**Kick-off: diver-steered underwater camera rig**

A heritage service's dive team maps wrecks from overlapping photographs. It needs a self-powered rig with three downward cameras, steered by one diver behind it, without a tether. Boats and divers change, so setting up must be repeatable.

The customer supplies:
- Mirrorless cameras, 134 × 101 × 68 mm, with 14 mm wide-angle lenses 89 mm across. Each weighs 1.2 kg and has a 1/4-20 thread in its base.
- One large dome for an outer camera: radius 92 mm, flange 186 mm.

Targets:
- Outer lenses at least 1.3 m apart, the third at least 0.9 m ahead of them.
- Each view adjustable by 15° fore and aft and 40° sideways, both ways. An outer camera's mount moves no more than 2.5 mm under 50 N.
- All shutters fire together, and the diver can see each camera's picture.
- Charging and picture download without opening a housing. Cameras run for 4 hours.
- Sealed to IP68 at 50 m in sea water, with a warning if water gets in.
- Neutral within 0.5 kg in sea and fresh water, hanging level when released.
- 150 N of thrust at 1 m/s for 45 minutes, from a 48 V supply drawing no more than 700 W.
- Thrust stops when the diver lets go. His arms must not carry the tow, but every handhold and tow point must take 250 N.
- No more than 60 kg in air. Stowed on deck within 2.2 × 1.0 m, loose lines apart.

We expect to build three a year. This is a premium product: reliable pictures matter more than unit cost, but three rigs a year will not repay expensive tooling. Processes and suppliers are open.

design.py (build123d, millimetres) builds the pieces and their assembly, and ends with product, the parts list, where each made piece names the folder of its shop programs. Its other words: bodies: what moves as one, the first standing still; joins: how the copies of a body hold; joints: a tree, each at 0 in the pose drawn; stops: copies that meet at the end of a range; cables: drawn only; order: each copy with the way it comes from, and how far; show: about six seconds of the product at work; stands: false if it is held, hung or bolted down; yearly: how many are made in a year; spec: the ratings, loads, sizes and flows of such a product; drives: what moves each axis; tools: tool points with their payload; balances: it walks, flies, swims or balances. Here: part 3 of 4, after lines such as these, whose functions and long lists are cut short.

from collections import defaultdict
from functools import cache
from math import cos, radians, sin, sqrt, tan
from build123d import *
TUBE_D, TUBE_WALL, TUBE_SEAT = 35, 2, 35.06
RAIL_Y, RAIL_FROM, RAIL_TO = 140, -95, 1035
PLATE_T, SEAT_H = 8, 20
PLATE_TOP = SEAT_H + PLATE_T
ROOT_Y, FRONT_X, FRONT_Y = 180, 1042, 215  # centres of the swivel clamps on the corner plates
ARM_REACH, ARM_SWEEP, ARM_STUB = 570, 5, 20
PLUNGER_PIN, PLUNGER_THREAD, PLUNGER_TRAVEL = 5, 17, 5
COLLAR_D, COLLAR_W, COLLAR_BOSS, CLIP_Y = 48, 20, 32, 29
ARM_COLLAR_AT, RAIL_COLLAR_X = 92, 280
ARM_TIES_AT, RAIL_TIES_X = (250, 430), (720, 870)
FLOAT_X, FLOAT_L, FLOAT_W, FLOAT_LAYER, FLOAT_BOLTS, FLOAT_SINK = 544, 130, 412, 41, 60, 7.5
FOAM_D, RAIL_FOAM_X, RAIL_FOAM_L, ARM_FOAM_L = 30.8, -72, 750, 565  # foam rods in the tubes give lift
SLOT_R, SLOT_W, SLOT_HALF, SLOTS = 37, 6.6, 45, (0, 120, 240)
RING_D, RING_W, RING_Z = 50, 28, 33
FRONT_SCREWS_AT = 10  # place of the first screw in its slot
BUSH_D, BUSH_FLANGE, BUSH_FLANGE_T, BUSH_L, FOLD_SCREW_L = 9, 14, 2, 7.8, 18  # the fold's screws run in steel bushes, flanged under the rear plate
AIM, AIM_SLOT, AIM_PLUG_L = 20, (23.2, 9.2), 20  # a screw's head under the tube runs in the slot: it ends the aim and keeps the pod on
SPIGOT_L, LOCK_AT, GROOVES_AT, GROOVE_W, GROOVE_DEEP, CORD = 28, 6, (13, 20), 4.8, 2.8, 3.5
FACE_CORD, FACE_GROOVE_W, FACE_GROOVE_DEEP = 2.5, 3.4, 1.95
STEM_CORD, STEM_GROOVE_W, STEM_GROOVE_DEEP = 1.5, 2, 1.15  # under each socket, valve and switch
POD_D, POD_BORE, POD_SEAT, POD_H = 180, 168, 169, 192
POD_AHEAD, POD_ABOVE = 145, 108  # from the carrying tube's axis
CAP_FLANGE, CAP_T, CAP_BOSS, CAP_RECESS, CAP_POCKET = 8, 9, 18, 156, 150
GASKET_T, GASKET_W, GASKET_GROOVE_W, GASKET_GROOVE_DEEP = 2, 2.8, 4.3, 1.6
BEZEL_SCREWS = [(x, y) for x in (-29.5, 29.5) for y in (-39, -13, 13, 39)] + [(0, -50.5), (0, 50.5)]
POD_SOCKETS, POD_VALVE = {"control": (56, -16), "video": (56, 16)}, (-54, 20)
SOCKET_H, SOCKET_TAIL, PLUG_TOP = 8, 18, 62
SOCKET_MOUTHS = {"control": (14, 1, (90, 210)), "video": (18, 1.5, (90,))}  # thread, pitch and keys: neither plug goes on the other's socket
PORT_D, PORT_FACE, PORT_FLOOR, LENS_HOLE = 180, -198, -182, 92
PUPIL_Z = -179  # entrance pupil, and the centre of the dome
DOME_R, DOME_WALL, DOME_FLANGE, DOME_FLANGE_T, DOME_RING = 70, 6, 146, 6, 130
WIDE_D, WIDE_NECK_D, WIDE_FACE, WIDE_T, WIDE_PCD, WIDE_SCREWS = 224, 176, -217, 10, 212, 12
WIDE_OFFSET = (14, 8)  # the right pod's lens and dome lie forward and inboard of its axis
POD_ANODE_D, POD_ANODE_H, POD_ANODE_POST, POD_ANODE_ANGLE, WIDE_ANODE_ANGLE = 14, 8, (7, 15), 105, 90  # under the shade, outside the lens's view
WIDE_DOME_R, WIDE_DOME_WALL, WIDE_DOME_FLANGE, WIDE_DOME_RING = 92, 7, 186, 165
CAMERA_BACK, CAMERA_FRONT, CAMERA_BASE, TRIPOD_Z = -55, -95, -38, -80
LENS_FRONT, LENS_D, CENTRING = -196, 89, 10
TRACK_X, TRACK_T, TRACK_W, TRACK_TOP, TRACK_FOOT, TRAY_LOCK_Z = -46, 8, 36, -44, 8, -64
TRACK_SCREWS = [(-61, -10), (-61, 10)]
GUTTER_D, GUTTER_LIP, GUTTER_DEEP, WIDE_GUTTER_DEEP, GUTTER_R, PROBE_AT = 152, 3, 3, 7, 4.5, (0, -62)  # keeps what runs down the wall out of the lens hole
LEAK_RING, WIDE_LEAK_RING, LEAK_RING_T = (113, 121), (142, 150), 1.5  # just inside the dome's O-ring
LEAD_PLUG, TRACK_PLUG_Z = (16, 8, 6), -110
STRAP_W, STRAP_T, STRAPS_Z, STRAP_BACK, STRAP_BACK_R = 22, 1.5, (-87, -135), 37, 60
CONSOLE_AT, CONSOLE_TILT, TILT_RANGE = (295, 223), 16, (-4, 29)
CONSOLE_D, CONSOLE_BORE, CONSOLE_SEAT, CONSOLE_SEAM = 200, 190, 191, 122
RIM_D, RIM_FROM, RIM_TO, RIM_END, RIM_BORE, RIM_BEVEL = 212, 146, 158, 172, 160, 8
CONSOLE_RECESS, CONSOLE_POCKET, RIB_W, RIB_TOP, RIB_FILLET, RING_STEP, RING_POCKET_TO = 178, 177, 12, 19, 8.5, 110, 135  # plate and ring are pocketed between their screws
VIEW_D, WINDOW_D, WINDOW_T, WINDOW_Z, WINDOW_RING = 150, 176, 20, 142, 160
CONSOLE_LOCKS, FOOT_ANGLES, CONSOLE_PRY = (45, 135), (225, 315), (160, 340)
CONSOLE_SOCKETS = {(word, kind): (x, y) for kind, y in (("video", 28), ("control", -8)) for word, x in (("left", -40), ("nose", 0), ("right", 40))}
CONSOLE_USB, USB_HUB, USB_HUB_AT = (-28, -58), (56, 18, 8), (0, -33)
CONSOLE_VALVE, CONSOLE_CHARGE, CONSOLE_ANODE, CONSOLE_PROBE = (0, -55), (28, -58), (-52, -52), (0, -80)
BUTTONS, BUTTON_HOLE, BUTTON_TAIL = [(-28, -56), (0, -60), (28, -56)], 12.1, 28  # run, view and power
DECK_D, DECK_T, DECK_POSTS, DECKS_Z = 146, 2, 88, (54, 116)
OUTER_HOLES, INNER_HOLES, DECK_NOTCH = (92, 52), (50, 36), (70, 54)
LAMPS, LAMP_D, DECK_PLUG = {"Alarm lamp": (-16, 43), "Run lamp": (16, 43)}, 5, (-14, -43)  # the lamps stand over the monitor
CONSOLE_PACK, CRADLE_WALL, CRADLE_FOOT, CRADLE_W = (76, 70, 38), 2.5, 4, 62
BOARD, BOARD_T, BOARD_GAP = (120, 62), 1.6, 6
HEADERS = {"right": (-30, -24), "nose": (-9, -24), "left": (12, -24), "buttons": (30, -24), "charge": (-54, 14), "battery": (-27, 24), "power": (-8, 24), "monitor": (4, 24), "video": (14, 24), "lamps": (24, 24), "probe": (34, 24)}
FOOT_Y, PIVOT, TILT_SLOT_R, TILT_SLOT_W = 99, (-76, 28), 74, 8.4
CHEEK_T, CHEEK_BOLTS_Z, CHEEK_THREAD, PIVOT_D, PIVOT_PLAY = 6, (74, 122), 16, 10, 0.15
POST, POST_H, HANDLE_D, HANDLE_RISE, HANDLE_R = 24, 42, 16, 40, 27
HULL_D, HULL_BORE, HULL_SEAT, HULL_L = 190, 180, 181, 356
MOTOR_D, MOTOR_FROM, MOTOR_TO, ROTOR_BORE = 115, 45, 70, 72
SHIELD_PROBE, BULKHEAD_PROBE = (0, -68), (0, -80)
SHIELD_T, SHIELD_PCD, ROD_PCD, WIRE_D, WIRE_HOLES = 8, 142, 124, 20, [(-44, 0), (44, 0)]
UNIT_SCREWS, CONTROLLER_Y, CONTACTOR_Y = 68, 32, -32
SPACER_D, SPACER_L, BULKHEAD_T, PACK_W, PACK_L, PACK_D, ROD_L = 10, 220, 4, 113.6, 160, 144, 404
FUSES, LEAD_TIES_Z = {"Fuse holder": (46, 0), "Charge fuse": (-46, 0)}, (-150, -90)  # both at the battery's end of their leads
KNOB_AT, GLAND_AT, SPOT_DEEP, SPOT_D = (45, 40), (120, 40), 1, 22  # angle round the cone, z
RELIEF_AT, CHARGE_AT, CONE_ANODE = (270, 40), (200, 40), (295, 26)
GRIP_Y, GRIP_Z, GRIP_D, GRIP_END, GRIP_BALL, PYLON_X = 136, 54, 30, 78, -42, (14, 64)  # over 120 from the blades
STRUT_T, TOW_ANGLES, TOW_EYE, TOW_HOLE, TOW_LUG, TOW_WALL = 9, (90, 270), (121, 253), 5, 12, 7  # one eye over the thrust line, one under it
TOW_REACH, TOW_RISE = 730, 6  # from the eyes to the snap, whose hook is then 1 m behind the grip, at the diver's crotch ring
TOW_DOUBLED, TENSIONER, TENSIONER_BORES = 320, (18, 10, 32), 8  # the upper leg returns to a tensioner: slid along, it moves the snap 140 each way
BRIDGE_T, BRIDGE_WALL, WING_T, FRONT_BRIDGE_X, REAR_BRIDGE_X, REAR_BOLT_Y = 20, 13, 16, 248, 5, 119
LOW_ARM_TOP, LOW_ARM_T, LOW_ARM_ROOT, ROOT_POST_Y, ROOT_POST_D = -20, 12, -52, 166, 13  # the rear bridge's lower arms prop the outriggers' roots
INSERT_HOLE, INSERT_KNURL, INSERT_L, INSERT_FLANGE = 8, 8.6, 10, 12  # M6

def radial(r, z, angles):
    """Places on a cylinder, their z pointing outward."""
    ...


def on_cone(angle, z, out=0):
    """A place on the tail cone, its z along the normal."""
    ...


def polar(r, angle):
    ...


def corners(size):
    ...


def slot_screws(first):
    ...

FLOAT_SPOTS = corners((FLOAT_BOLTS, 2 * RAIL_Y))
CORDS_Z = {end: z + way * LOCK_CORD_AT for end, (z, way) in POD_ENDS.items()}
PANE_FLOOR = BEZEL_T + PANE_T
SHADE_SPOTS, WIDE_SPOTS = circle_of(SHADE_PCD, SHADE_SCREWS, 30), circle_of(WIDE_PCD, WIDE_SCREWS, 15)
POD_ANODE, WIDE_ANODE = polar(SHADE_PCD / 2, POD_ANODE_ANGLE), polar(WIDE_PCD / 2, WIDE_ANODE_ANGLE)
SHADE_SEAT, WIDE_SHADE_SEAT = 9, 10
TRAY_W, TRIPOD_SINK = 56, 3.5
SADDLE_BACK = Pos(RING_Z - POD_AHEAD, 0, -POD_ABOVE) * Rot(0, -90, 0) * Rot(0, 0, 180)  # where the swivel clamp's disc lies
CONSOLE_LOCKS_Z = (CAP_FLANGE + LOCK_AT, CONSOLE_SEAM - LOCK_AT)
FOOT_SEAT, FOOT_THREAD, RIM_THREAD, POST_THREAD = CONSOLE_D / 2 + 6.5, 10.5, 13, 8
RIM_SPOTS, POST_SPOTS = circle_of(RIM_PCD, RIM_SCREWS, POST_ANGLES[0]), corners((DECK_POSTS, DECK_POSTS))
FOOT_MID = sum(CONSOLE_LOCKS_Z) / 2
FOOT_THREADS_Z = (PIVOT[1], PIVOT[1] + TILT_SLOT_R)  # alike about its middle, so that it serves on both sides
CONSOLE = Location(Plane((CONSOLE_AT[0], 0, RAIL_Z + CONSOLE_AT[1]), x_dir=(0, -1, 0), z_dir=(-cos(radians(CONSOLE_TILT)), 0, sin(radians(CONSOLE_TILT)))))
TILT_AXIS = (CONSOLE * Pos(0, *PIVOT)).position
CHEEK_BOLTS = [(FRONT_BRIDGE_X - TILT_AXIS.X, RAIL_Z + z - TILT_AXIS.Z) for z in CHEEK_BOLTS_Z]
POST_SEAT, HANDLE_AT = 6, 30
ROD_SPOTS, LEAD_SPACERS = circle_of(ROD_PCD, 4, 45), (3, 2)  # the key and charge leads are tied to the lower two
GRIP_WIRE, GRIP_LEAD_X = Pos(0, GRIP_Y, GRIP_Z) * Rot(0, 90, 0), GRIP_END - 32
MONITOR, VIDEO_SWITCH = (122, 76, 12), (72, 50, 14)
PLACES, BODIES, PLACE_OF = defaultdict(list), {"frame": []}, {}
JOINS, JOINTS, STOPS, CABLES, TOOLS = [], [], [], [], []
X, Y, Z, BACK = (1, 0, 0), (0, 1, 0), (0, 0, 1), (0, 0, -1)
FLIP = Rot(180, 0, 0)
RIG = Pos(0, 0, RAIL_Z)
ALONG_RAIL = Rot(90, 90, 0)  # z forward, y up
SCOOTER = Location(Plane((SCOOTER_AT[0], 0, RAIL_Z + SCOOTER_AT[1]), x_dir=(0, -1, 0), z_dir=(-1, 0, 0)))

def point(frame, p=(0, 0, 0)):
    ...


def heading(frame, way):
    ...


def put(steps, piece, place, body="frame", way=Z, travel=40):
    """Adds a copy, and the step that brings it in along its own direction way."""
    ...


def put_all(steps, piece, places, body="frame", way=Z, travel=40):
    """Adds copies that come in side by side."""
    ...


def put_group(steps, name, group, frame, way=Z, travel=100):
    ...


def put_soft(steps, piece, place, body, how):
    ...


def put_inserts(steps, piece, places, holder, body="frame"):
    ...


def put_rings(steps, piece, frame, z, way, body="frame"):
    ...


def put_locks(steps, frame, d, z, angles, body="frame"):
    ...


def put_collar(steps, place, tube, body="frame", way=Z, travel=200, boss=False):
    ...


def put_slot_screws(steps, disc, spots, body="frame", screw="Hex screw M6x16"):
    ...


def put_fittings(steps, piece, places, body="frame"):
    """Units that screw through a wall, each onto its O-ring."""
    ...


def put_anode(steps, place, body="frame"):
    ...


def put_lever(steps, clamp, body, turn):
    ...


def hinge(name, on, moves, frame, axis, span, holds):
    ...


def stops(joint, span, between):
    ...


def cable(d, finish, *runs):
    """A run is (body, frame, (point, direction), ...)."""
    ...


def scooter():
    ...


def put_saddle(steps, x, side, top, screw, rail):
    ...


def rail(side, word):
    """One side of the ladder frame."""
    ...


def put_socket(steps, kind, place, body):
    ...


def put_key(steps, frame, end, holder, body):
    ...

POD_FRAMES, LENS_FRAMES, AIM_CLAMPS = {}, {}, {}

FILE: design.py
def pod(word, station, carrier, tube, wide=False):
    """A camera pod on its swivel clamp; station lies on the carrying tube's axis."""
    steps, P, body, slider, swivel = [], station * Pos(POD_AHEAD, 0, POD_ABOVE), f"{word} pod", f"{word} camera", f"{word} pod clamp"
    L = P * Pos(*WIDE_OFFSET) if wide else P  # on the lens's axis
    POD_FRAMES[word], LENS_FRAMES[word] = P, L
    port = put(steps, "Wide port plate" if wide else "Port plate", P, body)
    track = put(steps, "Camera track", L, body)
    put_all(steps, "Cap screw M4x16", [L * Pos(x, y, PORT_FLOOR + TRACK_FOOT) for x, y in TRACK_SCREWS], body)
    JOINS.append([put(steps, "Leak probe", P * Pos(*PROBE_AT, PORT_FLOOR - (WIDE_GUTTER_DEEP if wide else GUTTER_DEEP)), body), port, "glue"])
    JOINS.append([put(steps, "Lead plug", L * radial(TRACK_T - TRACK_X, TRACK_PLUG_Z, [180])[0], body), track, "glue"])
    put_key(steps, P, "port", port, body)
    group = []
    camera = put(group, "Camera", L, slider)
    JOINS.append([put(group, "Lens", L, slider, BACK), camera, "snap"])  # a bayonet with a sprung lock pin
    tray = put(group, "Camera tray", L, slider, (-1, 0, 0))
    put(group, "Tripod screw", L * radial(-TRACK_X - TRIPOD_SINK, TRIPOD_Z, [180])[0], slider)
    put_group(steps, slider, group, P, Z, 170)
    lock = L * radial(TRACK_T - TRACK_X, TRAY_LOCK_Z, [180])[0]
    put(steps, "Washer M5", lock, slider)
    screw = put(steps, "Cap screw M5x16", lock * Pos(0, 0, 1), slider)
    JOINTS.append({"name": f"{word} centring", "type": "slide", "on": body, "moves": slider, "at": point(L, (TRACK_X, 0, TRAY_LOCK_Z)), "axis": heading(P, Z), "range": [-CENTRING, CENTRING], "holds_by": [tray, track]})  # drawn together by the screw in the slot
    stops(f"{word} centring", (-CENTRING, CENTRING), [screw, track])
    TOOLS.append({"on": tray, "at": point(L, (0, 0, PUPIL_Z)), "payload_kg": 1.2})

    put_rings(steps, "Pod O-ring", P, -POD_H, 1, body)
    shell = put(steps, "Pod tube", P, body, travel=170)
    put_soft(steps, "Lock cord", P * Pos(0, 0, CORDS_Z["port"]), body, "threaded")
    group = []
    put_key(group, P, "cap", put(group, "Pod cap", P, body), body)
    put(group, "Window gasket", P * Pos(0, 0, -PANE_FLOOR - GASKET_GROOVE_DEEP), body)
    put(group, "Cap window", P * Pos(0, 0, -PANE_FLOOR), body)
    put(group, "Window bezel", P, body)
    put_all(group, "Bezel screw", [P * Pos(*p) for p in BEZEL_SCREWS], body)
    put_fittings(group, "Vacuum valve", [P * Pos(*POD_VALVE)], body)
    for kind, spot in POD_SOCKETS.items():
        put_socket(group, kind, P * Pos(*spot), body)
    put_rings(group, "Pod O-ring", P, -CAP_FLANGE, -1, body)
    put_group(steps, f"{word} cap", group, P, Z, 50)
    put_soft(steps, "Lock cord", P * Pos(0, 0, CORDS_Z["cap"]), body, "threaded")

    kind, face, seat, spots = ("Wide ", WIDE_FACE, WIDE_SHADE_SEAT, WIDE_SPOTS) if wide else ("", PORT_FACE, SHADE_SEAT, SHADE_SPOTS)
    JOINS.append([put(steps, (kind + "leak ring").capitalize(), L * Pos(0, 0, face), body, BACK), port, "glue"])
    put(steps, (kind + "dome ").capitalize() + "O-ring", L * Pos(0, 0, face + FACE_GROOVE_DEEP / 2), body, BACK)
    put(steps, (kind + "dome").capitalize(), L, body, BACK)
    put(steps, (kind + "shade").capitalize(), L, body, BACK, 90)
    put_all(steps, "Cap screw M4x20" if wide else "Cap screw M4x16", [L * Pos(x, y, face - seat) * FLIP for x, y in spots], body, travel=20)
    post = L * Pos(*(WIDE_ANODE if wide else POD_ANODE), face) * FLIP  # it stands on bare metal
    put(steps, "Anode post", post, body, travel=20)
    put(steps, "Pod anode", post * Pos(0, 0, POD_ANODE_POST[1]), body, travel=20)
    put(steps, "Cap screw M4x30", post * Pos(0, 0, POD_ANODE_POST[1] + POD_ANODE_H), body, travel=35)

    group, disc = [], P * SADDLE_BACK
    saddle = put(group, "Pod saddle", P, body)
    put_inserts(group, "Insert M6", [disc * Pos(*p) for p in slot_screws(0)], saddle, body)
    put_group(steps, f"{word} saddle", group, disc, Z, 40)
    for z in STRAPS_Z:
        strap = put_soft(steps, "Strap", P * Pos(0, 0, z), body, "threaded")
        JOINS.extend([[strap, shell, "clamp"], [strap, saddle, "clamp"]])
    clamp = AIM_CLAMPS[word] = put(steps, "Aim clamp", disc, swivel)
    screws = put_slot_screws(steps, disc, slot_screws(0), body)
    put_lever(steps, disc, swivel, {"left": 90, "right": -120, "nose": 0}[word])
    hinge(f"{word} aim", carrier, swivel, station, Y, (-AIM, AIM), [clamp, tube])
    hinge(f"{word} toe", swivel, body, station, X, (-SLOT_HALF, SLOT_HALF), [screws[0], clamp])
    stops(f"{word} toe", (-SLOT_HALF, SLOT_HALF), [screws[0], clamp])
    return steps


def put_pod(steps, word, station, carrier, tube, at, way, travel):
    """Slides a pod on its tube, as far as at, and shuts it in with the stop screw."""
    put(steps, "Aim plug", PLACE_OF[tube] * Pos(0, 0, at), carrier, travel=travel)
    put_group(steps, f"{word} pod", pod(word, station, carrier, tube, wide=word == "right"), station, way, travel)
    screw = put(steps, "Cap screw M5x25", PLACE_OF[tube] * radial(TUBE_D / 2, at, [180])[0], carrier)
    stops(f"{word} aim", (-AIM, AIM), [screw, AIM_CLAMPS[word]])


ARM_FRAMES = {}


def put_outrigger(steps, side, word):
    body, root = f"{word} outrigger", RIG * Pos(0, side * ROOT_Y, PLATE_TOP)
    disc = root * Rot(0, 0, side * ARM_SWEEP)
    arm = ARM_FRAMES[word] = disc * Pos(0, 0, RING_Z)
    clamp = put(steps, "Swivel clamp", disc, body)
    screws = put_slot_screws(steps, root, [(x, side * y) for x, y in slot_screws(SLOT_HALF)], screw="Hex screw M6x18")  # greased, 7 N m
    tube = put(steps, "Outrigger", arm * Pos(0, -side * ARM_STUB) * Rot(-side * 90, 0, 0) * Rot(0, 0, -side * 90), body, travel=60)
    JOINS.append([put(steps, "Outrigger foam", PLACE_OF[tube] * Pos(0, 0, 10), body, travel=ARM_FOAM_L + 30), tube, "glue"])
    put_lever(steps, disc, body, 180)
    JOINS.append([clamp, tube, "clamp"])
    across = lambda at: arm * Pos(0, side * at) * Rot(90, 0, 0)
    put_collar(steps, across(ARM_COLLAR_AT), tube, body, (0, 0, -side), ARM_REACH)
    put_pod(steps, word, arm * Pos(0, side * ARM_REACH), body, tube, ARM_REACH + ARM_STUB, (0, side, 0), 60)
    for at in ARM_TIES_AT:
        JOINS.append([put_soft(steps, "Cable tie", across(at), body, "tied"), tube, "tie"])
    span = (-ARM_SWEEP, 2 * SLOT_HALF - ARM_SWEEP)
    hinge(f"{word} fold", "frame", body, root, (0, 0, side), span, [screws[0], clamp])
    stops(f"{word} fold", span, [screws[0], clamp])


def put_nose(steps):
    group, station = [], RIG * Pos(FRONT_X, 0, PLATE_TOP + RING_Z)
    tube = put(group, "Cross tube", station * Pos(0, -FRONT_Y - RING_W / 2) * Rot(-90, 0, 0) * Rot(0, 0, -90))
    put_pod(group, "nose", station, "frame", tube, FRONT_Y + RING_W / 2, Y, 260)
    discs = {side: RIG * Pos(FRONT_X, side * FRONT_Y, PLATE_TOP) for side in (1, -1)}
    for side, disc in discs.items():
        JOINS.append([put(group, "Swivel clamp", disc, way=(0, side, 0)), tube, "clamp"])
        put_lever(group, disc, "frame", 180)
    put_group(steps, "front", group, station, Z, 60)
    for side, disc in discs.items():
        put_slot_screws(steps, disc, [(x, side * y) for x, y in slot_screws(-FRONT_SCREWS_AT)], screw="Button screw M6x16")


BOARD_PLACE = Pos(0, 0, DECKS_Z[0] - BOARD_GAP) * Rot(0, 180, 0)  # its parts face the sockets


def console():
    steps, C, body = [], CONSOLE, "console"
    plate = put(steps, "Console plate", C, body)
    for (_, kind), spot in CONSOLE_SOCKETS.items():
        put_socket(steps, kind, C * Pos(*spot) * FLIP, body)
    put_fittings(steps, "Vacuum valve", [C * Pos(*CONSOLE_VALVE) * FLIP], body)
    put_fittings(steps, "Console charge socket", [C * Pos(*CONSOLE_CHARGE) * FLIP], body)
    put_fittings(steps, "Download socket", [C * Pos(*CONSOLE_USB) * FLIP], body)
    JOINS.append([put(steps, "USB hub", C * Pos(*USB_HUB_AT, CAP_T), body), plate, "glue"])
    put_anode(steps, C * Pos(*CONSOLE_ANODE) * FLIP, body)
    JOINS.append([put(steps, "Leak probe", C * Pos(*CONSOLE_PROBE, CAP_T), body), plate, "glue"])
    posts, (near, far) = POST_SPOTS, DECKS_Z
    put_all(steps, "Short post", [C * Pos(x, y, RIB_TOP) for x, y in posts], body)

    group = []
    put(group, "Deck", C * Pos(0, 0, near), body)
    put(group, "Console battery", C * Pos(0, 0, near + DECK_T), body)
    put(group, "Battery cradle", C * Pos(0, 0, near + DECK_T), body, travel=50)
    put_all(group, "Board spacer", [C * Pos(x, y, near - BOARD_GAP) for x, y in corners(OUTER_HOLES)], body, BACK)
    put(group, "Timer board", C * BOARD_PLACE, body)
    put_all(group, "Button screw M3x20", [C * BOARD_PLACE * Pos(x, y, BOARD_T) for x, y in corners(OUTER_HOLES)], body)
    put_all(group, "Lock nut M3", [C * Pos(x, y, near + DECK_T + CRADLE_FOOT) for x, y in corners(OUTER_HOLES)], body)
    put_group(steps, "power deck", group, C, Z, 40)
    put_all(steps, "Long post", [C * Pos(x, y, near + DECK_T) for x, y in posts], body)
    group = []
    deck = put(group, "Deck", C * Pos(0, 0, far), body)
    for piece, spot in LAMPS.items():
        JOINS.append([put(group, piece, C * Pos(*spot, far - 1), body, BACK), deck, "glue"])
    JOINS.append([put(group, "Lead plug", C * Pos(*DECK_PLUG, far + DECK_T), body), deck, "glue"])
    put(group, "Video switch", C * Pos(0, 0, far) * FLIP, body)
    put_all(group, "Button screw M3x8", [C * Pos(x, y, far + DECK_T) for x, y in corners(INNER_HOLES)], body)
    put(group, "Monitor", C * Pos(0, 0, far + DECK_T), body)
    put_all(group, "Button screw M3x8", [C * Pos(x, y, far) * FLIP for x, y in corners(OUTER_HOLES)], body)
    put_group(steps, "monitor deck", group, C, Z, 40)
    put_all(steps, "Cap screw M4x10", [C * Pos(x, y, far + DECK_T) for x, y in posts], body)

    put_rings(steps, "Console O-ring", C, CAP_FLANGE, 1, body)
    put(steps, "Console tube", C, body, travel=140)
    put_locks(steps, C, CONSOLE_D, CONSOLE_LOCKS_Z[0], CONSOLE_LOCKS, body)
    group = []
    put(group, "Console ring", C, body)
    put(group, "Window O-ring", C * Pos(0, 0, WINDOW_Z - FACE_GROOVE_DEEP / 2), body)
    put(group, "Monitor window", C * Pos(0, 0, WINDOW_Z), body)
    for piece, spot in zip(("Button", "Button", "Power button"), BUTTONS):
        put_fittings(group, piece, [C * Pos(*spot, WINDOW_Z + WINDOW_T)], body)
        put(group, "Button nut", C * Pos(*spot, WINDOW_Z) * FLIP, body)
    put(group, "Console bezel", C, body)
    rim = [C * Pos(x, y, RIM_END) for x, y in RIM_SPOTS]
    at_posts = [rim[0], rim[2]]
    put_all(group, "Cap screw M5x25", [rim[1], *rim[3:]], body)
    put_all(group, "Handle post", at_posts, body)
    put_all(group, "Cap screw M5x30", [p * Pos(0, 0, POST_SEAT) for p in at_posts], body, travel=75)
    put(group, "Handle", C * Pos(0, RIM_SPOTS[0][1] + POST / 2, RIM_END + HANDLE_AT) * Rot(-90, 0, 0), body)
    put_all(group, "Button screw M6x35", [p * Pos(0, -POST / 2, HANDLE_AT) * Rot(90, 0, 0) for p in at_posts], body)
    put_rings(group, "Console O-ring", C, CONSOLE_SEAM, -1, body)
    put_group(steps, "console back", group, C, Z, 60)
    put_locks(steps, C, CONSOLE_D, CONSOLE_LOCKS_Z[1], CONSOLE_LOCKS, body)

    for side, place, angle in ((1, C, FOOT_ANGLES[1]), (-1, C * Pos(0, 0, 2 * FOOT_MID) * Rot(0, 180, 0), FOOT_ANGLES[0])):
        put(steps, "Console foot", place, body, (1, -1, 0), 30)
        seats = [C * radial(FOOT_SEAT, z, [angle])[0] for z in CONSOLE_LOCKS_Z]
        put_all(steps, "Washer M5", seats, body)
        put_all(steps, "Cap screw M5x20", [seat * Pos(0, 0, 1) for seat in seats], body)
    return steps


def put_console(steps):
    cheeks = {}
    for side in (1, -1):  # side 1 is the right
        place = Pos(TILT_AXIS.X, -side * (FOOT_Y + CHEEK_T / 2), TILT_AXIS.Z) * Rot(90, 0, 0)
        cheeks[side] = put(steps, "Console cheek", place, way=(0, 0, side), travel=20)
        put_all(steps, "Button screw M8x20", [place * Pos(x, y, side * CHEEK_T / 2) * Rot(90 - side * 90, 0, 0) for x, y in CHEEK_BOLTS])
    put_group(steps, "console", console(), RIG, Z, 150)
    for side in (1, -1):
        pivot, lock = (CONSOLE * Pos(side * (FOOT_Y + CHEEK_T), PIVOT[0], z) * Rot(0, side * 90, 0) for z in FOOT_THREADS_Z)
        put(steps, "Pivot screw", pivot * Pos(0, 0, PIVOT_PLAY), "console")
        put(steps, "Washer M8", lock, "console")
        lever = put(steps, "Tilt lever", lock * Pos(0, 0, 1.6) * Rot(0, 0, 90 + side * 90), "console")
    hinge("console tilt", "frame", "console", Pos(TILT_AXIS), Y, TILT_RANGE, ["Console foot-2", cheeks[-1]])
    stops("console tilt", TILT_RANGE, [lever, cheeks[-1]])


ORDER = []
put_group(ORDER, "scooter", scooter(), RIG)
for side, word in ((1, "left"), (-1, "right")):
    put_group(ORDER, f"{word} rail", rail(side, word), RIG, (0, side, 0), 80)
    put_saddle(ORDER, FRONT_BRIDGE_X, side, SEAT_H + WING_T, "Button screw M6x50", f"Rail-{len(PLACES['Rail'])}")
    wing = RIG * Pos(REAR_BRIDGE_X, side * REAR_BOLT_Y, PLATE_TOP + WING_T)
    put(ORDER, "Washer M6", wing)
    put(ORDER, "Cap screw M6x25", wing * Pos(0, 0, 1.6))
    arm = RIG * Pos(REAR_BRIDGE_X, side * ROOT_POST_Y, LOW_ARM_TOP)
    put(ORDER, "Root post", arm, way=(0, side, 0), travel=80)
    put(ORDER, "Washer M6", arm * FLIP * Pos(0, 0, LOW_ARM_T), travel=10)
    put(ORDER, "Cap screw M6x60", arm * FLIP * Pos(0, 0, LOW_ARM_T + 1.6), travel=62)
FLOAT = RIG * Pos(FLOAT_X, 0, TUBE_D / 2)
put(ORDER, "Lower float", FLOAT)
put(ORDER, "Upper float", FLOAT * Pos(0, 0, FLOAT_LAYER))
FLOAT_SEATS = [FLOAT * Pos(x, y, 2 * FLOAT_LAYER - FLOAT_SINK) for x, y in FLOAT_SPOTS]
put_all(ORDER, "Float sleeve", FLOAT_SEATS, travel=80)
put_all(ORDER, "Large washer", FLOAT_SEATS)
put_all(ORDER, "Cap screw M6x70", [p * Pos(0, 0, 1.6) for p in FLOAT_SEATS], travel=80)
put_outrigger(ORDER, 1, "left")
put_outrigger(ORDER, -1, "right")
put_nose(ORDER)
put_console(ORDER)
for x in RAIL_TIES_X:
    JOINS.append([put_soft(ORDER, "Cable tie", RIG * Pos(x, -RAIL_Y) * ALONG_RAIL, "frame", "tied"), "Rail-2", "tie"])
TOW_SNAP = SCOOTER * Pos(0, 0, TOW_EYE[1]) * Rot(-TOW_RISE, 0, 0) * Pos(0, 0, TOW_REACH) * Rot(0, 0, 90)
put(ORDER, "Tow snap", TOW_SNAP)  # it slides on the tow cord, so both legs pull alike
TOW_EYES = [SCOOTER * Pos(*polar(TOW_EYE[0], a), TOW_EYE[1]) for a in TOW_ANGLES]
TOW_LEGS = [Location(Plane(eye.position, x_dir=Y, z_dir=(TOW_SNAP * Pos(side * 8, 0)).position - eye.position)) for eye, side in zip(TOW_EYES, (1, -1))]  # z runs from each eye to the snap
put(ORDER, "Cord tensioner", TOW_LEGS[0] * Pos(0, 0, TOW_DOUBLED), way=Y)

# ---------------------------------------------------------------- Cables
# 48 V rail: the scooter battery (50 A, fused at 60 A) feeds the contactor (80 A), and through it the motor controller, on 6 mm2 cores.
#   Motor: 15 A rated and 42 A peak a phase, from the controller on 4 mm2 leads; its Hall sensors and thermistor go to the controller's 5 V input.
#   Key circuit: battery plus, 1 A fuse, master switch in the speed knob, the controller's key input. From there the controller precharges its capacitors,
#   tests the contactor for a weld and only then closes it, once a dive and with no current. Master off takes the coil's and the gate drivers' supply away.
#   Dead man: the spring-return thumb switch goes to the controller's enable input, at 5 V and 1 mA; nothing higher leaves the hull.
#   Its two resistors let the controller tell a shorted or cut lead from a press. Letting go brakes the propeller; a press starts it softly.
#   The knob's potentiometer goes to the speed input. Two leak probes, one each side of the end shield, go to the interlock: wet, it opens the contactor.
#   Charging, 54.6 V 5 A: the large capped socket, whose diode keeps the pins dead, two cores of 1 mm2, and a 7.5 A fuse at the battery.
#   Charge and key leads are tied to the spacers; all leads pass the end shield in grommets.
# 14.4 V rail: the console battery (fused at 10 A) has two feeds on the timer board, each with its own fuse.
#   Logic feed, 0.3 A: a 1 A slow fuse, the latching power button, the 5 V converter. Screen and leak alarm hang on this one alone.
#   Camera feed: a 5 A slow fuse, a transistor that the 5 V rail switches on, and for each pod a resettable fuse (0.75 A) and 1.5 ohms.
#   A shorted pod draws 9 A for 0.2 s, a third of what melts the slow fuse, and is then cut off alone.
#   Each camera takes 0.35 A, through its control cable and the converter in its dummy cell.
#   Charging, 16.8 V 2 A: the small capped socket, which the scooter's charger doesn't fit, a cut-off that stays open above 18.6 V (it bears 100), a diode and a 3 A fuse.
# 5 V rail: the timer board's converter (1 A) feeds its own logic, the monitor (0.5 A) and the video switch (0.2 A).
#   Each pod has a video cable (camera to video switch to monitor) and a control cable; their plugs differ in size and key.
#   Control cable, 16 pins: power 2, focus, shutter and common 3, leak line 1, to the timer board; USB 3 9, from the camera to the hub; screen 1.
#   A pod's leak probe and leak ring lie in parallel. The run and view buttons and the console's leak probe go to the timer board.
#   Over the monitor, a green lamp flashes with each shot, and a red one blinks the number of a wet housing, or glows for a low battery.
# Plugs on the timer board: each job has its own series or pin count. Battery VH 2, charge XH 2, monitor XA 2, power button PH 2, video switch PH 3,
#   run and view buttons PH 4, leak probe ZH 2, lamps ZH 3. Only the three pods share one, PH 6, with the same pins.
# Bonding: in each pod a lead joins the cap, at the control socket's shell, to the port plate and its anode, through the leak line's plug.
#   The tube lies on the bare shoulders of both.
# Service: nothing is opened or unplugged between dives. Both batteries charge from outside. All three cards are read through the console's
#   USB-C socket with an ordinary lead, while the console feeds the cameras. The hub takes its 5 V from that lead, so the socket is dead in the water.
#   A pod's port comes off by its cord and pry slots; its leads lie in loops long enough to reach their plugs.
#   Three lock screws and the pry slots free the scooter's tail, which draws out aft with the battery, on the bulkhead's runner, while the hull stays in the frame.
JACKET, AFT, PAIR = "black rubber", (-1, 0, 0), 2.7


def from_console(word, kind):
    return "console", CONSOLE, ((*CONSOLE_SOCKETS[word, kind], -PLUG_TOP), BACK)


def into_pod(word, kind, *loop):
    return f"{word} pod", POD_FRAMES[word], *loop, ((*POD_SOCKETS[kind], PLUG_TOP), BACK)


def on_cable(piece, body, frame, spot):
    """Ties a small piece round a cable, at a spot of its way."""
    p, way = spot
    put_soft(ORDER, piece, frame * Location(Plane(p, x_dir=Vector(way).cross(Vector(Z)), z_dir=way)), body, "tied")


def beside(spot, by):
    """A spot moved sideways, for one cable of a pair."""
    p, way = spot
    return tuple(Vector(p) + Vector(way).cross(Vector(Z)).normalized() * by), way


KINDS = ("video", "control")
ARCH, NOSE_RISE = ((-46, 56, 96), (0.55, -0.65, 0.4)), ((930, -72, 14), (0.7, 0.7, 0.15))  # where the right and the nose pod's pairs are tied
ARCHES = {  # from the tube to each socket, in the pod's frame; long enough for the whole toe range
    ("left", "video"): [((-40, -132, 25), (0.3, -0.2, 1)), ((-8, -20, 100), (0.8, 0.6, 0.15))],  # its slack leans inboard
    ("left", "control"): [((-140, -112, 12), (-0.3, -0.1, 1)), ((-70, -70, 150), (1, 0.6, 0))],
    ("right", "video"): [((-76, 112, -10), (0.05, -0.1, 1)), beside(ARCH, -PAIR), ((38, 4, 94), (0.55, 0.15, -0.8))],
    ("right", "control"): [((-78, 104, -10), (0.05, -0.1, 1)), beside(ARCH, PAIR), ((38, -22, 94), (0.55, 0.05, -0.8))],
    ("nose", "video"): [((-118, 38, -8), (0.7, 0, 0.6)), ((18, 18, 90), (1, -0.2, 0))],
    ("nose", "control"): [((-118, 30, -8), (0.7, 0, 0.6)), ((18, -10, 90), (1, -0.2, 0))],
}
for word, kind in (("left", "video"), ("right", "video"), ("right", "control")):
    on_cable("Cable marker", f"{word} pod", POD_FRAMES[word], ARCHES[word, kind][-1])
on_cable("Pair tie", "right pod", POD_FRAMES["right"], ARCH)
on_cable("Pair tie", "frame", RIG, NOSE_RISE)

for side, word in ((1, "left"), (-1, "right")):
    for k, kind in enumerate(KINDS):
        z, out = PAIR * (1 - 2 * k), (0, side, 0)
        along = [((CLIP_Y, side * y, z), out) for y in (ARM_COLLAR_AT - 14, ARM_COLLAR_AT + 14)] + [((TUBE_D / 2 + 3.5, side * y, z), out) for y in (ARM_TIES_AT[0] - 8, ARM_TIES_AT[1] + 8)]
        slack = [((432 - 12 * k, side * 70, 160 - 24 * k), (0, side * 0.5, -0.85)), ((340, side * (116 + 7 * k), 66 - 4 * k), (-1, side * 0.2, -0.1)), ((110, side * (146 + 7 * k), 62 - 6 * k), (-1, side * 0.5, 0))]  # enough to fold
        cable(5, JACKET, from_console(word, kind), ("frame", RIG, *slack), (f"{word} outrigger", ARM_FRAMES[word], *along), into_pod(word, kind, *ARCHES[word, kind]))

for k, kind in enumerate(KINDS):
    z, y = PAIR * (1 - 2 * k), CLIP_Y - RAIL_Y
    down = [((392 - 12 * k, -32, 165 - 28 * k), (-0.1, -0.6, -0.8)), ((385 - 8 * k, y + 2 - 6 * k, 62), (0.1, -0.25, -1))]
    clips = [((x, y, z), X) for x in (FLOAT_X - FLOAT_L / 2 - 20, FLOAT_X + FLOAT_L / 2)]
    ties = [((x, TUBE_D / 2 + 3.5 - RAIL_Y, z), X) for x in (RAIL_TIES_X[0] - 8, RAIL_TIES_X[1] + 8)]
    rise = [beside(NOSE_RISE, -z), ((985, 16 - 8 * k, 42), (0.5, 0.5, 0.6))]
    cable(5, JACKET, from_console("nose", kind), ("frame", RIG, *down, *clips, *ties, *rise), into_pod("nose", kind, *ARCHES["nose", kind]))


def coil(r, z, angles, way=-1):
    """Spots of a service loop round a pod's axis."""
    return [((*polar(r, a), z), (*polar(way, a + 90), 0)) for a in angles]


for word, P in POD_FRAMES.items():  # inside each pod: video, USB and remote leads to the camera's left side, power to its base, the leak line and the bond
    body, tails = f"{word} pod", {kind: ((x, y, -SOCKET_TAIL), BACK) for kind, (x, y) in POD_SOCKETS.items()}
    usb, video, remote = ((f"{word} camera", LENS_FRAMES[word], ((x, 58, -80), (0, -1, 0))) for x in (12, 0, -18))
    cable(3, JACKET, (body, P, tails["control"], *coil(55, -41, (-50, -110, -170, -230)), ((22, 74, -56), (0.3, 0.1, -1))), usb)
    cable(3, JACKET, (body, P, tails["video"], *coil(62, -32, (-15, -90, -160, -230)), ((12, 77, -56), (0.1, 0.1, -1))), video)
    cable(2.5, JACKET, (body, P, tails["control"], *coil(68, -28, (-45, -105, -170, -228)), ((-10, 77, -56), BACK)), remote)
    ring, face, deep = (WIDE_LEAK_RING, WIDE_FACE, WIDE_GUTTER_DEEP) if word == "right" else (LEAK_RING, PORT_FACE, GUTTER_DEEP)
    L, plug_x, (x, y), floor = LENS_FRAMES[word], TRACK_X - TRACK_T - 3, PROBE_AT, PORT_FLOOR - deep + 2
    cable(2.5, JACKET, (body, P, tails["control"], *coil(60, -38, (30, 100, 170), 1), ((-54, -38, -56), (0, -0.5, -1))), (f"{word} camera", L, ((CAMERA_BASE, -52, -88), X)))
    cable(2.5, "red plastic", (body, P, tails["control"], ((62, -40, -50), (0, -0.1, -1)), ((64, -38, -118), BACK), *coil(68, -140, (-70, -120))), (body, L, ((plug_x - 3, -24, -104), (0, 0.2, 1)), ((plug_x, 0, TRACK_PLUG_Z + 8), BACK)))
    cable(2.5, "red plastic", (body, L, ((plug_x, 0, TRACK_PLUG_Z - 8), BACK)), (body, P, ((-48, -40, -164), (0.3, -0.5, -1)), ((x - 10, y, floor), X)))
    cable(1.5, "green plastic", (body, L, ((plug_x, 2.5, TRACK_PLUG_Z - 8), BACK), ((plug_x - 4, 22, -150), BACK), ((TRACK_SCREWS[1][0], TRACK_SCREWS[1][1] + 3.5, PORT_FLOOR + TRACK_FOOT + 1), (0, -1, -0.3))))  # the bond, on to the track's screw
    past_lens = [((*polar((LENS_D + LENS_HOLE) / 4, -60), z), BACK) for z in (PORT_FLOOR, PORT_FACE + 7)]
    cable(1, "red plastic", (body, P, ((x + 10, y, floor), X)), (body, L, ((*polar(52, -60), PORT_FLOOR + 5), (*polar(-1, -60), 0)), *past_lens, ((*polar(ring[0] / 2, -60), face - LEAK_RING_T), (*polar(1, -60), -0.3))))


def header(name):
    x, y = HEADERS[name]
    return tuple((BOARD_PLACE * Pos(x, y, BOARD_T + 7)).position), Z


def in_console(d, *spots):
    cable(d, JACKET, ("console", CONSOLE, *spots))


NOTCH_Y, DECK_BACK = DECK_NOTCH[1] + 4, DECKS_Z[0] + DECK_T
USB_HUB_Z = CAP_T + USB_HUB[2]
for word in POD_FRAMES:
    (x, y), (u, v) = (CONSOLE_SOCKETS[word, kind] for kind in KINDS)
    in_console(3, ((x, y, SOCKET_TAIL), Z), ((0.7 * x, 45, 31), (0, 1, 0.2)), ((0.6 * x, NOTCH_Y + 4, DECK_BACK), Z), ((0.6 * x, NOTCH_Y, 92), Z), ((0.6 * x, VIDEO_SWITCH[1] / 2, 109), (0, -1, 0)))
    in_console(2.5, ((u, v, SOCKET_TAIL), Z), header(word))
    in_console(3, ((u - 3, v - 3, SOCKET_TAIL), Z), ((0.7 * u - 3, v - 13, SOCKET_TAIL + 11), (-u / 40, -1, 0)), ((0.4 * u - 3, USB_HUB_AT[1] + 2, USB_HUB_Z), BACK))
in_console(3, ((*CONSOLE_USB, SOCKET_TAIL), Z), ((-26, -48, SOCKET_TAIL + 10), (0.2, 1, 0)), ((-24, USB_HUB_AT[1] - 5, USB_HUB_Z), BACK))


def over_deck(name):
    """From a header on the board's upper edge, through the deck's notch."""
    (x, y, z), _ = header(name)
    x_out = 0.8 * x
    return [((x, y, z), BACK), ((x, y + 11, z - 9), Y), ((x_out, NOTCH_Y - 6, DECK_BACK), Z)], x_out


spots, x = over_deck("battery")
in_console(3, *spots, ((x, CONSOLE_PACK[1] / 2, 78), (0, -1, 0)))
spots, x = over_deck("video")
in_console(3, *spots, ((x, NOTCH_Y - 8, 95), Z), ((x, VIDEO_SWITCH[1] / 2, 109), (0, -1, 0)))
spots, x = over_deck("monitor")
in_console(3, *spots, ((x + 5, NOTCH_Y - 4, DECKS_Z[1]), Z), ((x + 5, MONITOR[1] / 2, 129), (0, -1, 0)))
in_console(3, ((12, -VIDEO_SWITCH[1] / 2, 105), (0, -1, 0)), ((12, -MONITOR[1] / 2, 105), (0, -1, 0)), ((12, -NOTCH_Y + 5, DECKS_Z[1] + 2), Z), ((12, -MONITOR[1] / 2, 131), Y))
in_console(3, ((*CONSOLE_CHARGE, 26), Z), ((44, -36, 34), (0.5, 1, -0.2)), ((54, -2, 26), Y), header("charge"))
spots, x = over_deck("lamps")
for u, v in LAMPS.values():
    in_console(2, *spots, ((x + 4, NOTCH_Y - 10, 80), Z), ((u, v, DECKS_Z[1] - 5), Z))
in_console(3, ((10, CONSOLE_PROBE[1], CAP_T + 2), X), ((18, -66, 26), (-0.2, 1, 0.3)), ((16, -40, 28), Y), ((18, 8, 28), (-0.6, 0.8, 0)), ((-16, 12, 26), (-1, 0.3, 0)), header("probe"))
PLUG_Z = DECKS_Z[1] + DECK_T + LEAD_PLUG[2] / 2
for k, (x, y) in enumerate(BUTTONS):  # a loop lets the back come off far enough to reach the plug at the tube's mouth
    to = DECK_PLUG[0] + 5 * (k - 1)
    loop = [((0.9 * x, -66, 112), BACK), (((0.9 * x + to) / 2, -61, 66), (to - 0.9 * x, 11, 0)), ((to, -55, 110), Z)]
    way = [((x, y, WINDOW_Z + WINDOW_T - BUTTON_TAIL), BACK), *loop, ((to, DECK_PLUG[1] - LEAD_PLUG[1] / 2, PLUG_Z), Y)]
    for dx, finish in ((-1, "red plastic"), (1, JACKET)):
        cable(1.5, finish, ("console", CONSOLE, *[((u + dx, v, w), along) for (u, v, w), along in way]))
for name, dy, to_header in (("buttons", 1.5, [((-26, -40, 28), Y)]), ("power", -1.5, [((-8, -42, 30), (1, 1, 0)), ((12, 6, 25), Y)])):
    in_console(2.5, ((DECK_PLUG[0] - LEAD_PLUG[0] / 2, DECK_PLUG[1] + dy, PLUG_Z), AFT), ((-31, -56 + dy, DECKS_Z[1] + DECK_T), BACK), ((-29, -56 + dy, DECKS_Z[0]), BACK), *to_header, header(name))


def in_scooter(d, finish, *spots):
    cable(d, finish, ("frame", SCOOTER, *spots))


def cone_spot(at, out, way):
    place = on_cone(*at, out - SPOT_DEEP)
    return point(place), heading(place, way)


PACK_SOCKET_Z = 10 - SHIELD_T - SPACER_L - BULKHEAD_T
RIGHT_HOLE, LEFT_HOLE = WIRE_HOLES[1][0], WIRE_HOLES[0][0]
in_scooter(5, "red plastic", ((6, 0, PACK_SOCKET_Z), Z), ((10, CONTACTOR_Y + 10, -SHIELD_T - 30), Z))
in_scooter(5, JACKET, ((-6, 0, PACK_SOCKET_Z), Z), ((-10, CONTROLLER_Y - 8, -SHIELD_T - 20), Z))
in_scooter(5, "red plastic", ((8, CONTACTOR_Y + 17, -22), Y), ((8, CONTROLLER_Y - 17, -20), Y))
for k, (dx, dy) in enumerate(((-4, 4), (0, 0), (-4, -4))):  # the three phases
    in_scooter(3.5, JACKET, ((28, CONTROLLER_Y - 2 - 5 * k, -26), X), ((RIGHT_HOLE + dx, dy, -SHIELD_T - 2), Z), ((RIGHT_HOLE + dx, dy, 4), Z), ((48, 2 * dy, MOTOR_FROM - 9), Z))

in_scooter(2.5, "grey plastic", ((28, CONTROLLER_Y + 2, -20), X), ((RIGHT_HOLE + 5, -4, -SHIELD_T - 2), Z), ((RIGHT_HOLE + 5, -4, 4), Z), ((50, -12, MOTOR_FROM - 9), Z))
in_scooter(3, JACKET, cone_spot(KNOB_AT, -26, BACK), ((RIGHT_HOLE + 3, 6, 3), BACK), ((RIGHT_HOLE + 3, 6, -SHIELD_T - 4), BACK), ((44, 20, -36), (-0.3, 0.6, -0.5)), ((18, CONTROLLER_Y, -SHIELD_T - 20), Z))
in_scooter(3, JACKET, cone_spot(GLAND_AT, -26, BACK), ((LEFT_HOLE, 3, 3), BACK), ((LEFT_HOLE, 3, -SHIELD_T - 4), BACK), ((-42, 20, -36), (0.3, 0.6, -0.5)), ((-20, CONTROLLER_Y + 4, -SHIELD_T - 20), Z))
FUSE_TOP = PACK_SOCKET_Z + 14
for (piece, (x, _)), k, d, hole, port in zip(FUSES.items(), LEAD_SPACERS, (2, 2.5), ((RIGHT_HOLE + 7, 1), (LEFT_HOLE - 5, -2)), (KNOB_AT, CHARGE_AT)):  # the key lead and the charge lead
    side, (u, v) = x / abs(x), ROD_SPOTS[k]
    tied = lambda dx: [((u + dx, v + SPACER_D / 2 + 1.5, z), Z) for z in LEAD_TIES_Z]
    onward = lambda dy: [((hole[0], hole[1] + dy, -30), Z), ((hole[0], hole[1] + dy, 3), Z), cone_spot(port, -26, Z)]
    in_scooter(d, "red plastic", ((side * 10, 0, PACK_SOCKET_Z), Z), ((side * 26, 5, FUSE_TOP + 14), (side, 0.3, 0.2)), ((x, 9, FUSE_TOP), BACK))
    in_scooter(d, "red plastic", ((x, -9, FUSE_TOP), Z), *tied(-1.3), *onward(0))
    if piece == "Charge fuse":
        in_scooter(d, JACKET, ((-6, -4, PACK_SOCKET_Z), Z), *tied(1.3), *onward(-2.6))
in_scooter(2, "grey plastic", ((-10, SHIELD_PROBE[1], 2), AFT), ((-32, -40, 12), (-0.5, 1, 0.2)), ((LEFT_HOLE + 4, -4, 2), BACK), ((LEFT_HOLE + 4, -4, -SHIELD_T - 6), BACK), ((-28, CONTROLLER_Y - 10, -16), X))
in_scooter(2, "grey plastic", ((-10, BULKHEAD_PROBE[1], PACK_SOCKET_Z - 4), AFT), ((-20, -62, -196), (0, 0.3, 1)), ((-36, -8, -76), (-0.1, 0.7, 1)), ((-42, 34, -32), (0.1, 0.5, 1)), ((-28, CONTROLLER_Y + 8, -18), X))
in_scooter(3, JACKET, ((-22, CONTACTOR_Y + 12, -34), AFT), ((-42, 4, -34), Y), ((-28, CONTROLLER_Y - 4, -22), X))
in_scooter(4, JACKET, ((GRIP_END - 18, GRIP_Y, GRIP_Z), AFT), ((GRIP_LEAD_X, GRIP_Y, GRIP_Z - GRIP_D / 2 + 1), BACK), ((28, 112, 24), (-1, -0.7, 0)), ((-24, 106, 30), (-1, 0.1, 0.5)), ((-52, 100, 50), (-0.3, -0.8, 0.3)), cone_spot(GLAND_AT, 16, BACK))


def tow_eye(side):
    """Through an eye of the shroud, toward that side."""
    return [((k * side * (TOW_LUG / 2 + 1), 0, 0), (side, 0, 0)) for k in (-1, 1)]


def tow_strand(side):
    """Along the doubled upper leg, from the eye to the far end of the tensioner."""
    return [((side * (TOW_LUG / 2 + 6), 0, 16), Z), *[((side * TENSIONER_BORES / 2, 0, TOW_DOUBLED + k * TENSIONER[2] / 2), Z) for k in (-1, 1)]]


def reverse(spots):
    return [(p, tuple(-c for c in way)) for p, way in spots[::-1]]


# The tow cord takes the thrust to the diver's harness: from a knot at the lower eye through the snap, the tensioner and the upper eye, back to a knot in the tensioner.
TOW_END = [((0, 0, TOW_REACH - 20), Z)]
cable(4, "black fabric", ("frame", TOW_LEGS[1], *tow_eye(1), tow_strand(1)[0], *TOW_END), ("frame", TOW_SNAP, ((-5, 0, 0), X), ((5, 0, 0), X)), ("frame", TOW_LEGS[0], *reverse(tow_strand(1) + TOW_END), *tow_eye(-1), *tow_strand(-1)))

BLUE, POD_BLUE, DEEP_BLUE, BLACK = "#1a5fd0 anodised aluminium", "#2c6fa6 anodised aluminium", "#132a55 anodised aluminium", "#17191c anodised aluminium"
ALLOY, SHEET, STAINLESS = "aluminium 6061-T6", "aluminium 5052-H32", "stainless steel 316"
MADE = {
    "Front plate": (ALLOY, BLACK), "Rear plate": (ALLOY, BLACK), "Rail saddle": (ALLOY, BLACK), "Rail seat": (ALLOY, BLACK), "Swivel clamp": (ALLOY, BLUE),
    "Front bridge": (ALLOY, BLUE), "Rear bridge": (ALLOY, BLUE), "Tube collar": ("PA12", "black plastic"), "Trim weight": (STAINLESS, "black paint"),
    "Aim clamp": (ALLOY, BLUE), "Aim plug": ("acetal (POM)", "black plastic"), "Keel": (ALLOY, BLACK), "Saddle float": ("foam", "#1c1e20 plastic"),
    "Lower float": ("foam", "#1c1e20 plastic"), "Upper float": ("foam", "#1c1e20 plastic"),  # rigid closed-cell PVC foam
    "Pod tube": (ALLOY, POD_BLUE), "Pod cap": (ALLOY, POD_BLUE), "Window bezel": (ALLOY, POD_BLUE), "Cap window": ("acrylic", "clear"), "Window gasket": ("rubber NBR", "black rubber"),
    "Port plate": (ALLOY, BLACK), "Wide port plate": (ALLOY, BLACK), "Shade": ("PA12", "black plastic"), "Wide shade": ("PA12", "black plastic"),
    "Camera track": (ALLOY, BLACK), "Camera tray": (ALLOY, BLACK), "Pod saddle": ("PA12", "black plastic"),
    "Console tube": (ALLOY, BLUE), "Console plate": (ALLOY, DEEP_BLUE), "Console ring": (ALLOY, BLUE), "Console bezel": (ALLOY, BLUE), "Monitor window": ("acrylic", "clear"),
    "Deck": (SHEET, "aluminium"), "Battery cradle": ("PA12", "black plastic"), "Timer board": ("FR4", "green"), "Console foot": (ALLOY, BLACK), "Console cheek": (ALLOY, BLACK),
    "Handle post": (ALLOY, BLUE), "Handle": ("aluminium 6061-T4", "#d9dddd anodised aluminium"),
    "Hull": (ALLOY, BLACK), "Nose": ("acetal (POM)", "black plastic"), "Tail cone": (ALLOY, BLACK), "End shield": (ALLOY, "aluminium"), "Rotor hub": (ALLOY, "aluminium"),
    "Propeller shaft": (STAINLESS, "stainless steel"), "Bulkhead": (SHEET, "aluminium"), "Battery plate": (SHEET, "aluminium"),
    "Propeller": ("PA12", "black plastic"), "Shroud": ("PA12", "black plastic"), "Grip": ("PA12", "black plastic"), "Runner": ("acetal (POM)", "white plastic"),
}  # fmt: skip
# Screws in metal, and the tie rods, go in with a medium thread locker; those that are set or undone in use, with insulating grease.
SCREWS = {
    "Lock screw": ("ISO10642", 4, 12), "Bezel screw": ("ISO10642", 3, 8), "Countersunk screw M6x25": ("ISO10642", 6, 25), "Countersunk screw M8x25": ("ISO10642", 8, 25),
    **{f"Cap screw M{m}x{n}": ("ISO4762", m, n) for m, lengths in ((4, (10, 16, 20, 30)), (5, (16, 20, 25, 30)), (6, (20, 25, 30, 60, 70))) for n in lengths},
    **{f"Button screw M{m}x{n}": ("ISO7380", m, n) for m, lengths in ((3, (8, 10, 20)), (6, (16, 35, 40, 50)), (8, (20,))) for n in lengths},
}  # fmt: skip
ROOTS = {name: seat - 2 * GROOVE_DEEP for name, seat in (("Pod O-ring", POD_SEAT), ("Console O-ring", CONSOLE_SEAT), ("Hull O-ring", HULL_SEAT))}  # these rings sit stretched by 2%
O_RINGS = {"Pod O-ring": (160, CORD), "Console O-ring": (182, CORD), "Hull O-ring": (172, CORD), "Dome O-ring": (DOME_RING, FACE_CORD), "Wide dome O-ring": (WIDE_DOME_RING, FACE_CORD), "Window O-ring": (WINDOW_RING, FACE_CORD), "O-ring M12": (12, STEM_CORD), "O-ring M16": (16, STEM_CORD)}


def thread(male, d, pitch, start, end):
    on_axis = lambda p: list(p) if isinstance(p, tuple) else [0, 0, p]
    return {"male": male, "d": d, "pitch": pitch, "from": on_axis(start), "to": on_axis(end)}


def bought(name, material, finish, grams=None, *threads):
    return {"bought": name, "material": material, "finish": finish, **({"grams": grams} if grams else {}), **({"threads": list(threads)} if threads else {})}


def a4(name, grams=None, *threads):
    return bought(name, STAINLESS, "stainless steel", grams, *threads)


def case_threads(holes):
    return [thread(False, 3, 0.5, (x, y, 0), (x, y, 8)) for x, y in corners(holes)]


def stem(tail):
    return thread(True, 12, 1.5, 0, -tail)


def socket_threads(kind):
    return thread(True, 16, 1.5, 0, -SOCKET_TAIL), thread(True, *SOCKET_MOUTHS[kind][:2], SOCKET_H, SOCKET_H + 12)


def sleeve_thread(kind):
    return thread(False, *SOCKET_MOUTHS[kind][:2], SOCKET_H + 0.5, SOCKET_H + 12)


TUBE = "roll-wrapped carbon fibre tube 35 h9 x 31, four fifths of the wall in lengthwise plies (110 GPa or more along it), ground, with insulating plies of black glass outside and inside, ends and holes sealed with epoxy"
MOTOR, PLUNGER, CARBON = "frameless torque motor 115 x 25, bore 72, 4.3 N m, Hall sensors, 48 V", "index plunger M10x1, pin 5, travel 5, stainless", "#141516 plastic"
BOUGHT = {
    **{name: a4(f"{kind} M{m}x{n}") for name, (kind, m, n) in SCREWS.items()},
    **{name: bought(f"ORING {inner}x{cord}", "rubber NBR", "black rubber") for name, (inner, cord) in O_RINGS.items()},
    "Rail": bought(TUBE + ", cut to 1130 and drilled", "carbon fibre", CARBON, 365),
    "Outrigger": bought(TUBE + ", cut to 610 and drilled", "carbon fibre", CARBON, 196),
    "Cross tube": bought(TUBE + ", cut to 458 and drilled", "carbon fibre", CARBON, 147),
    "Rail foam": bought(f"rigid closed-cell PVC foam rod 30.8, cut to {RAIL_FOAM_L}", "foam", "black", 73), "Outrigger foam": bought(f"rigid closed-cell PVC foam rod 30.8, cut to {ARM_FOAM_L}", "foam", "black", 55),
    "Float sleeve": bought("anodised aluminium spacer 10 x 6.4 x 60", "aluminium", "black", 7.5),
    "Root post": bought("anodised aluminium spacer 13 x 6.4 x 40", "aluminium", "black", 11), "Hex screw M6x16": a4("ISO4017 M6x16"), "Hex screw M6x18": a4(f"ISO4017 M6x{FOLD_SCREW_L}"),
    "Fold bush": a4("press-in threaded bush M6, knurled shank 9 x 7.8, flange 14 x 2, stainless", 4.2, thread(False, 6, 1, BUSH_FLANGE_T, -BUSH_L)),
    "Pod anode": bought("zinc button anode 14 x 8", "zinc", "zinc", 8), "Anode post": bought("bare aluminium spacer 7 x 4.3 x 15", "aluminium", "aluminium", 1),
    "Cord tensioner": bought("self-locking line tensioner for 4 mm cord, 500 N", "PA6", "black plastic", 4),
    "Anode": bought("zinc button anode 22 x 10", "zinc", "zinc", 26), "Tow snap": a4("bolt snap 85 mm with an eye for 4 mm cord, 1 kN", 55),
    "Lock cord": {**bought("nylon monofilament cord 3 mm, cut to 540", "PA6", "white plastic", 4.3), "flexible": True},
    "Key pin": bought("slotted spring pin ISO 8752 3 x 10, stainless", "stainless spring steel 301", "stainless steel", 0.35),
    "Washer M5": a4("ISO7089 M5"), "Washer M6": a4("ISO7089 M6"), "Washer M8": a4("ISO7089 M8"), "Washer M10": a4("ISO7089 M10"), "Large washer": a4("large washer ISO 7093 M6", 2.8),
    "Lock nut M3": a4("ISO10511 M3"), "Lock nut M5": a4("ISO7040 M5"), "Lock nut M10": a4("ISO7040 M10"), "Plunger nut": a4("ISO4035 M10x1"),
    "Insert M4": {"bought": "INSERT M4x8"}, "Insert M6": a4(f"heat-set insert M6 x 10, knurl {INSERT_KNURL} for a hole of {INSERT_HOLE}, flange 12, stainless", 2.7, thread(False, 6, 1, 0, -INSERT_L)),
    "Pivot screw": a4("shoulder screw DIN 923 M8 x 6", 14, thread(True, 8, 1.25, -CHEEK_T - PIVOT_PLAY, -CHEEK_T - PIVOT_PLAY - 11)),
    "Cross pin": bought("slotted spring pin ISO 8752 5 x 28, heavy duty, stainless", "stainless spring steel 301", "stainless steel", 2.7), "Tie rod": a4(f"ROD M5x{ROD_L}"),
    "Spacer": bought("aluminium spacer tube 10 x 5.3, cut to 220", "aluminium", "aluminium", 34), "Battery sleeve": bought(f"nylon spacer tube 10 x 5.3, cut to {PACK_L}", "PA6", "white plastic", 10),
    "Board spacer": bought("nylon spacer 6 x 3.2 x 6", "PA6", "white plastic", 0.2),
    "Short post": bought("hexagon standoff M4 x 35, male and female", "aluminium", "aluminium", 3.9, thread(True, 4, 0.7, 0, -6), thread(False, 4, 0.7, 35, 25)),
    "Long post": bought("hexagon standoff M4 x 60, male and female", "aluminium", "aluminium", 6.8, thread(True, 4, 0.7, 0, -8), thread(False, 4, 0.7, 60, 50)),
    "Clamp lever": bought("adjustable clamping lever M6 x 25, lever 45 mm, nylon with a stainless stud, 2.7 kN", STAINLESS, "black plastic", 24, thread(True, 6, 1, 0, -25)),
    "Tilt lever": bought("adjustable clamping lever M8 x 20, lever 60 mm, nylon with a stainless stud, 4.5 kN", STAINLESS, "black plastic", 45, thread(True, 8, 1.25, 0, -20)),
    "Plunger body": a4(PLUNGER, 13, thread(True, 10, 1, -1, -PLUNGER_THREAD)), "Plunger pin": bought(PLUNGER, STAINLESS, "black plastic", 10),
    "Strap": {**bought("band clamp of 22 mm polyester webbing with a stainless screw tensioner", "fabric", "black fabric", 55), "flexible": True},
    "Cable tie": bought("cable tie 4.8 x 200", "PA6", "black plastic", 1), "Lead tie": bought("cable tie 4.8 x 120", "PA6", "white plastic", 0.6),
    "Pair tie": bought("cable tie 4 x 100", "PA6", "black plastic", 0.3), "Cable marker": bought("push-on marker sleeve for 5 mm cable, 20 long", "PVC", "white plastic", 1),
    "Grommet": bought("rubber grommet for a 20 mm hole, 20 x 17, 8 mm panel", "rubber EPDM", "black rubber", 1.5),
    "Bulkhead socket": a4("underwater bulkhead socket M16 x 1.5, 16 pins for power, signals and USB 3, mouth M14 x 1 with two keys, 300 m", 46, *socket_threads("control")),
    "Cable plug": bought("underwater cable plug, 16 pins, locking sleeve M14 x 1, two keyways, moulded on its cable", "acetal (POM)", "black plastic", 68, sleeve_thread("control")),
    "Video socket": a4("underwater bulkhead socket M16 x 1.5, HDMI, mouth M18 x 1.5 with one key, 300 m", 50, *socket_threads("video")),
    "Video plug": bought("underwater cable plug, HDMI, locking sleeve M18 x 1.5, one keyway, moulded on its cable", "acetal (POM)", "black plastic", 72, sleeve_thread("video")),
    "Download socket": bought("sealed USB-C bulkhead socket M16 x 1.5 with a screw cap, 100 m", "aluminium", "black", 26, thread(True, 16, 1.5, 0, -SOCKET_TAIL)),
    "USB hub": bought("self-adhesive three-port USB 3 hub, fed by its host at 5 V", "ABS", "black plastic", 12),
    "Vacuum valve": bought("pressure relief valve M12 x 1.5 with a capped port for the vacuum test", "aluminium", "black", 22, stem(17)),
    "Button": a4("sealed push button M12 x 1.5, momentary, 100 m, 24 V 2 A", 26, stem(BUTTON_TAIL)), "Button nut": a4("ISO4035 M12x1.5"),
    "Power button": a4("sealed push button M12 x 1.5, latching, 100 m, 24 V 2 A", 26, stem(BUTTON_TAIL)),
    "Speed knob": bought("sealed rotary master switch with 10k speed potentiometer, M12 x 1.5, 60 V 1 A", STAINLESS, "#b3342a plastic", 45, stem(26)),
    "Penetrator": bought("cable penetrator M12 x 1.5, for 4 mm cable", "aluminium", "black", 16, stem(26)),
    "Thumb switch": bought("potted spring-return push switch 16 mm with two line-monitoring resistors, 100 m, 5 V signal", "ABS", "#d2622a plastic", 14),
    "Leak probe": bought("self-adhesive leak probe with two contacts", "FR4", "green", 1),
    "Leak ring": bought("self-adhesive leak sensing tape with two conductors, laid as a ring of 121", "PET", "black plastic", 1.5),
    "Wide leak ring": bought("self-adhesive leak sensing tape with two conductors, laid as a ring of 150", "PET", "black plastic", 2),
    "Lead plug": bought("keyed wire-to-wire plug and socket, 6 poles, 3 A, in a self-adhesive clip", "PA6", "white plastic", 1.5),
    "Charge socket": bought("sealed charge socket M12 x 1.5, 3 pins in a keyed shell of 20, with a screw cap and a blocking diode, 60 V 5 A, 100 m", "aluminium", "black", 28, stem(26)),
    "Console charge socket": bought("sealed charge socket M12 x 1.5, 2 pins in a keyed shell of 10, with a screw cap, 24 V 3 A, 100 m", "aluminium", "black", 18, stem(26)),
    "Alarm lamp": {"bought": "LED 5", "finish": "#d8261c plastic"}, "Run lamp": {"bought": "LED 5", "finish": "#2fae4a plastic"},
    "Dome": bought("optical acrylic dome port, radius 70, flange 146", "acrylic", "clear", 175), "Wide dome": bought("optical acrylic dome port, radius 92, flange 186", "acrylic", "clear", 290),
    "Camera": bought("Nikon Z7 mirrorless camera, 45.7 MP, with a dummy cell that takes 14.4 V", "magnesium", "black plastic", 675, thread(False, 6.35, 1.27, (CAMERA_BASE, 0, TRIPOD_Z), (CAMERA_BASE + 7, 0, TRIPOD_Z))),
    "Lens": bought("Nikkor Z 14-30 mm f/4 lens, bayonet mount", "glass", "black plastic", 485),
    "Tripod screw": a4("camera screw 1/4-20 UNC x 10", 4, thread(True, 6.35, 1.27, 0, -10)),
    "Monitor": bought("5 inch HDMI monitor 1280 x 720, 5 V 2.5 W", "ABS", "black plastic", 140, *case_threads(OUTER_HOLES)),
    "Video switch": bought("three-input HDMI switch with a step input, 5 V 1 W", "aluminium", "black", 70, *case_threads(INNER_HOLES)),
    "Console battery": bought("lithium-ion battery 14.4 V 98 Wh (8 cells 18650), cased, with 15 A protection board, 10 A fuse and thermistor", "ABS", "#25447a plastic", 440),
    "Scooter battery": bought("lithium-ion battery 48 V 700 Wh (39 cells 21700), 50 A, cased, with protection board, 60 A fuse, thermal fuses and thermistor", "ABS", "#25447a plastic", 3100),
    "Motor controller": bought("brushless motor controller 48 V, 50 A peak, with key input and precharge, contactor driver with weld test, monitored 5 V enable, interlock, Hall and speed inputs, soft start and brake", "aluminium", "aluminium", 110),
    "Contactor": bought("DC contactor 48 V 80 A, coil 48 V with suppressor", "PA6", "black plastic", 95),
    "Fuse holder": bought("self-adhesive holder with a blade fuse 1 A 58 V", "PA6", "black plastic", 9),
    "Charge fuse": bought("self-adhesive holder with a blade fuse 7.5 A 58 V", "PA6", "black plastic", 9),
    "Motor stack": bought(MOTOR, "laminated silicon steel", "steel", 549), "Motor windings": bought(MOTOR, "copper, potted", "copper", 375), "Motor rotor": bought(MOTOR, "steel ring with neodymium magnets", "nickel", 367),
    "Bearing inner ring": {"bought": "BEARING 6002"}, "Bearing outer ring": {"bought": "BEARING 6002"},
    "Shaft seal": bought("rotary shaft seal 18 x 30 x 7, pressure type with dust lip, nbr, stainless spring, 6 bar", "rubber NBR", "black rubber", 6),
    "Seal sleeve": bought("shaft sleeve 15 x 18 x 38, 316 with a chromium oxide coat, plunge-ground to Ra 0.3", STAINLESS, "black", 23),
}  # fmt: skip
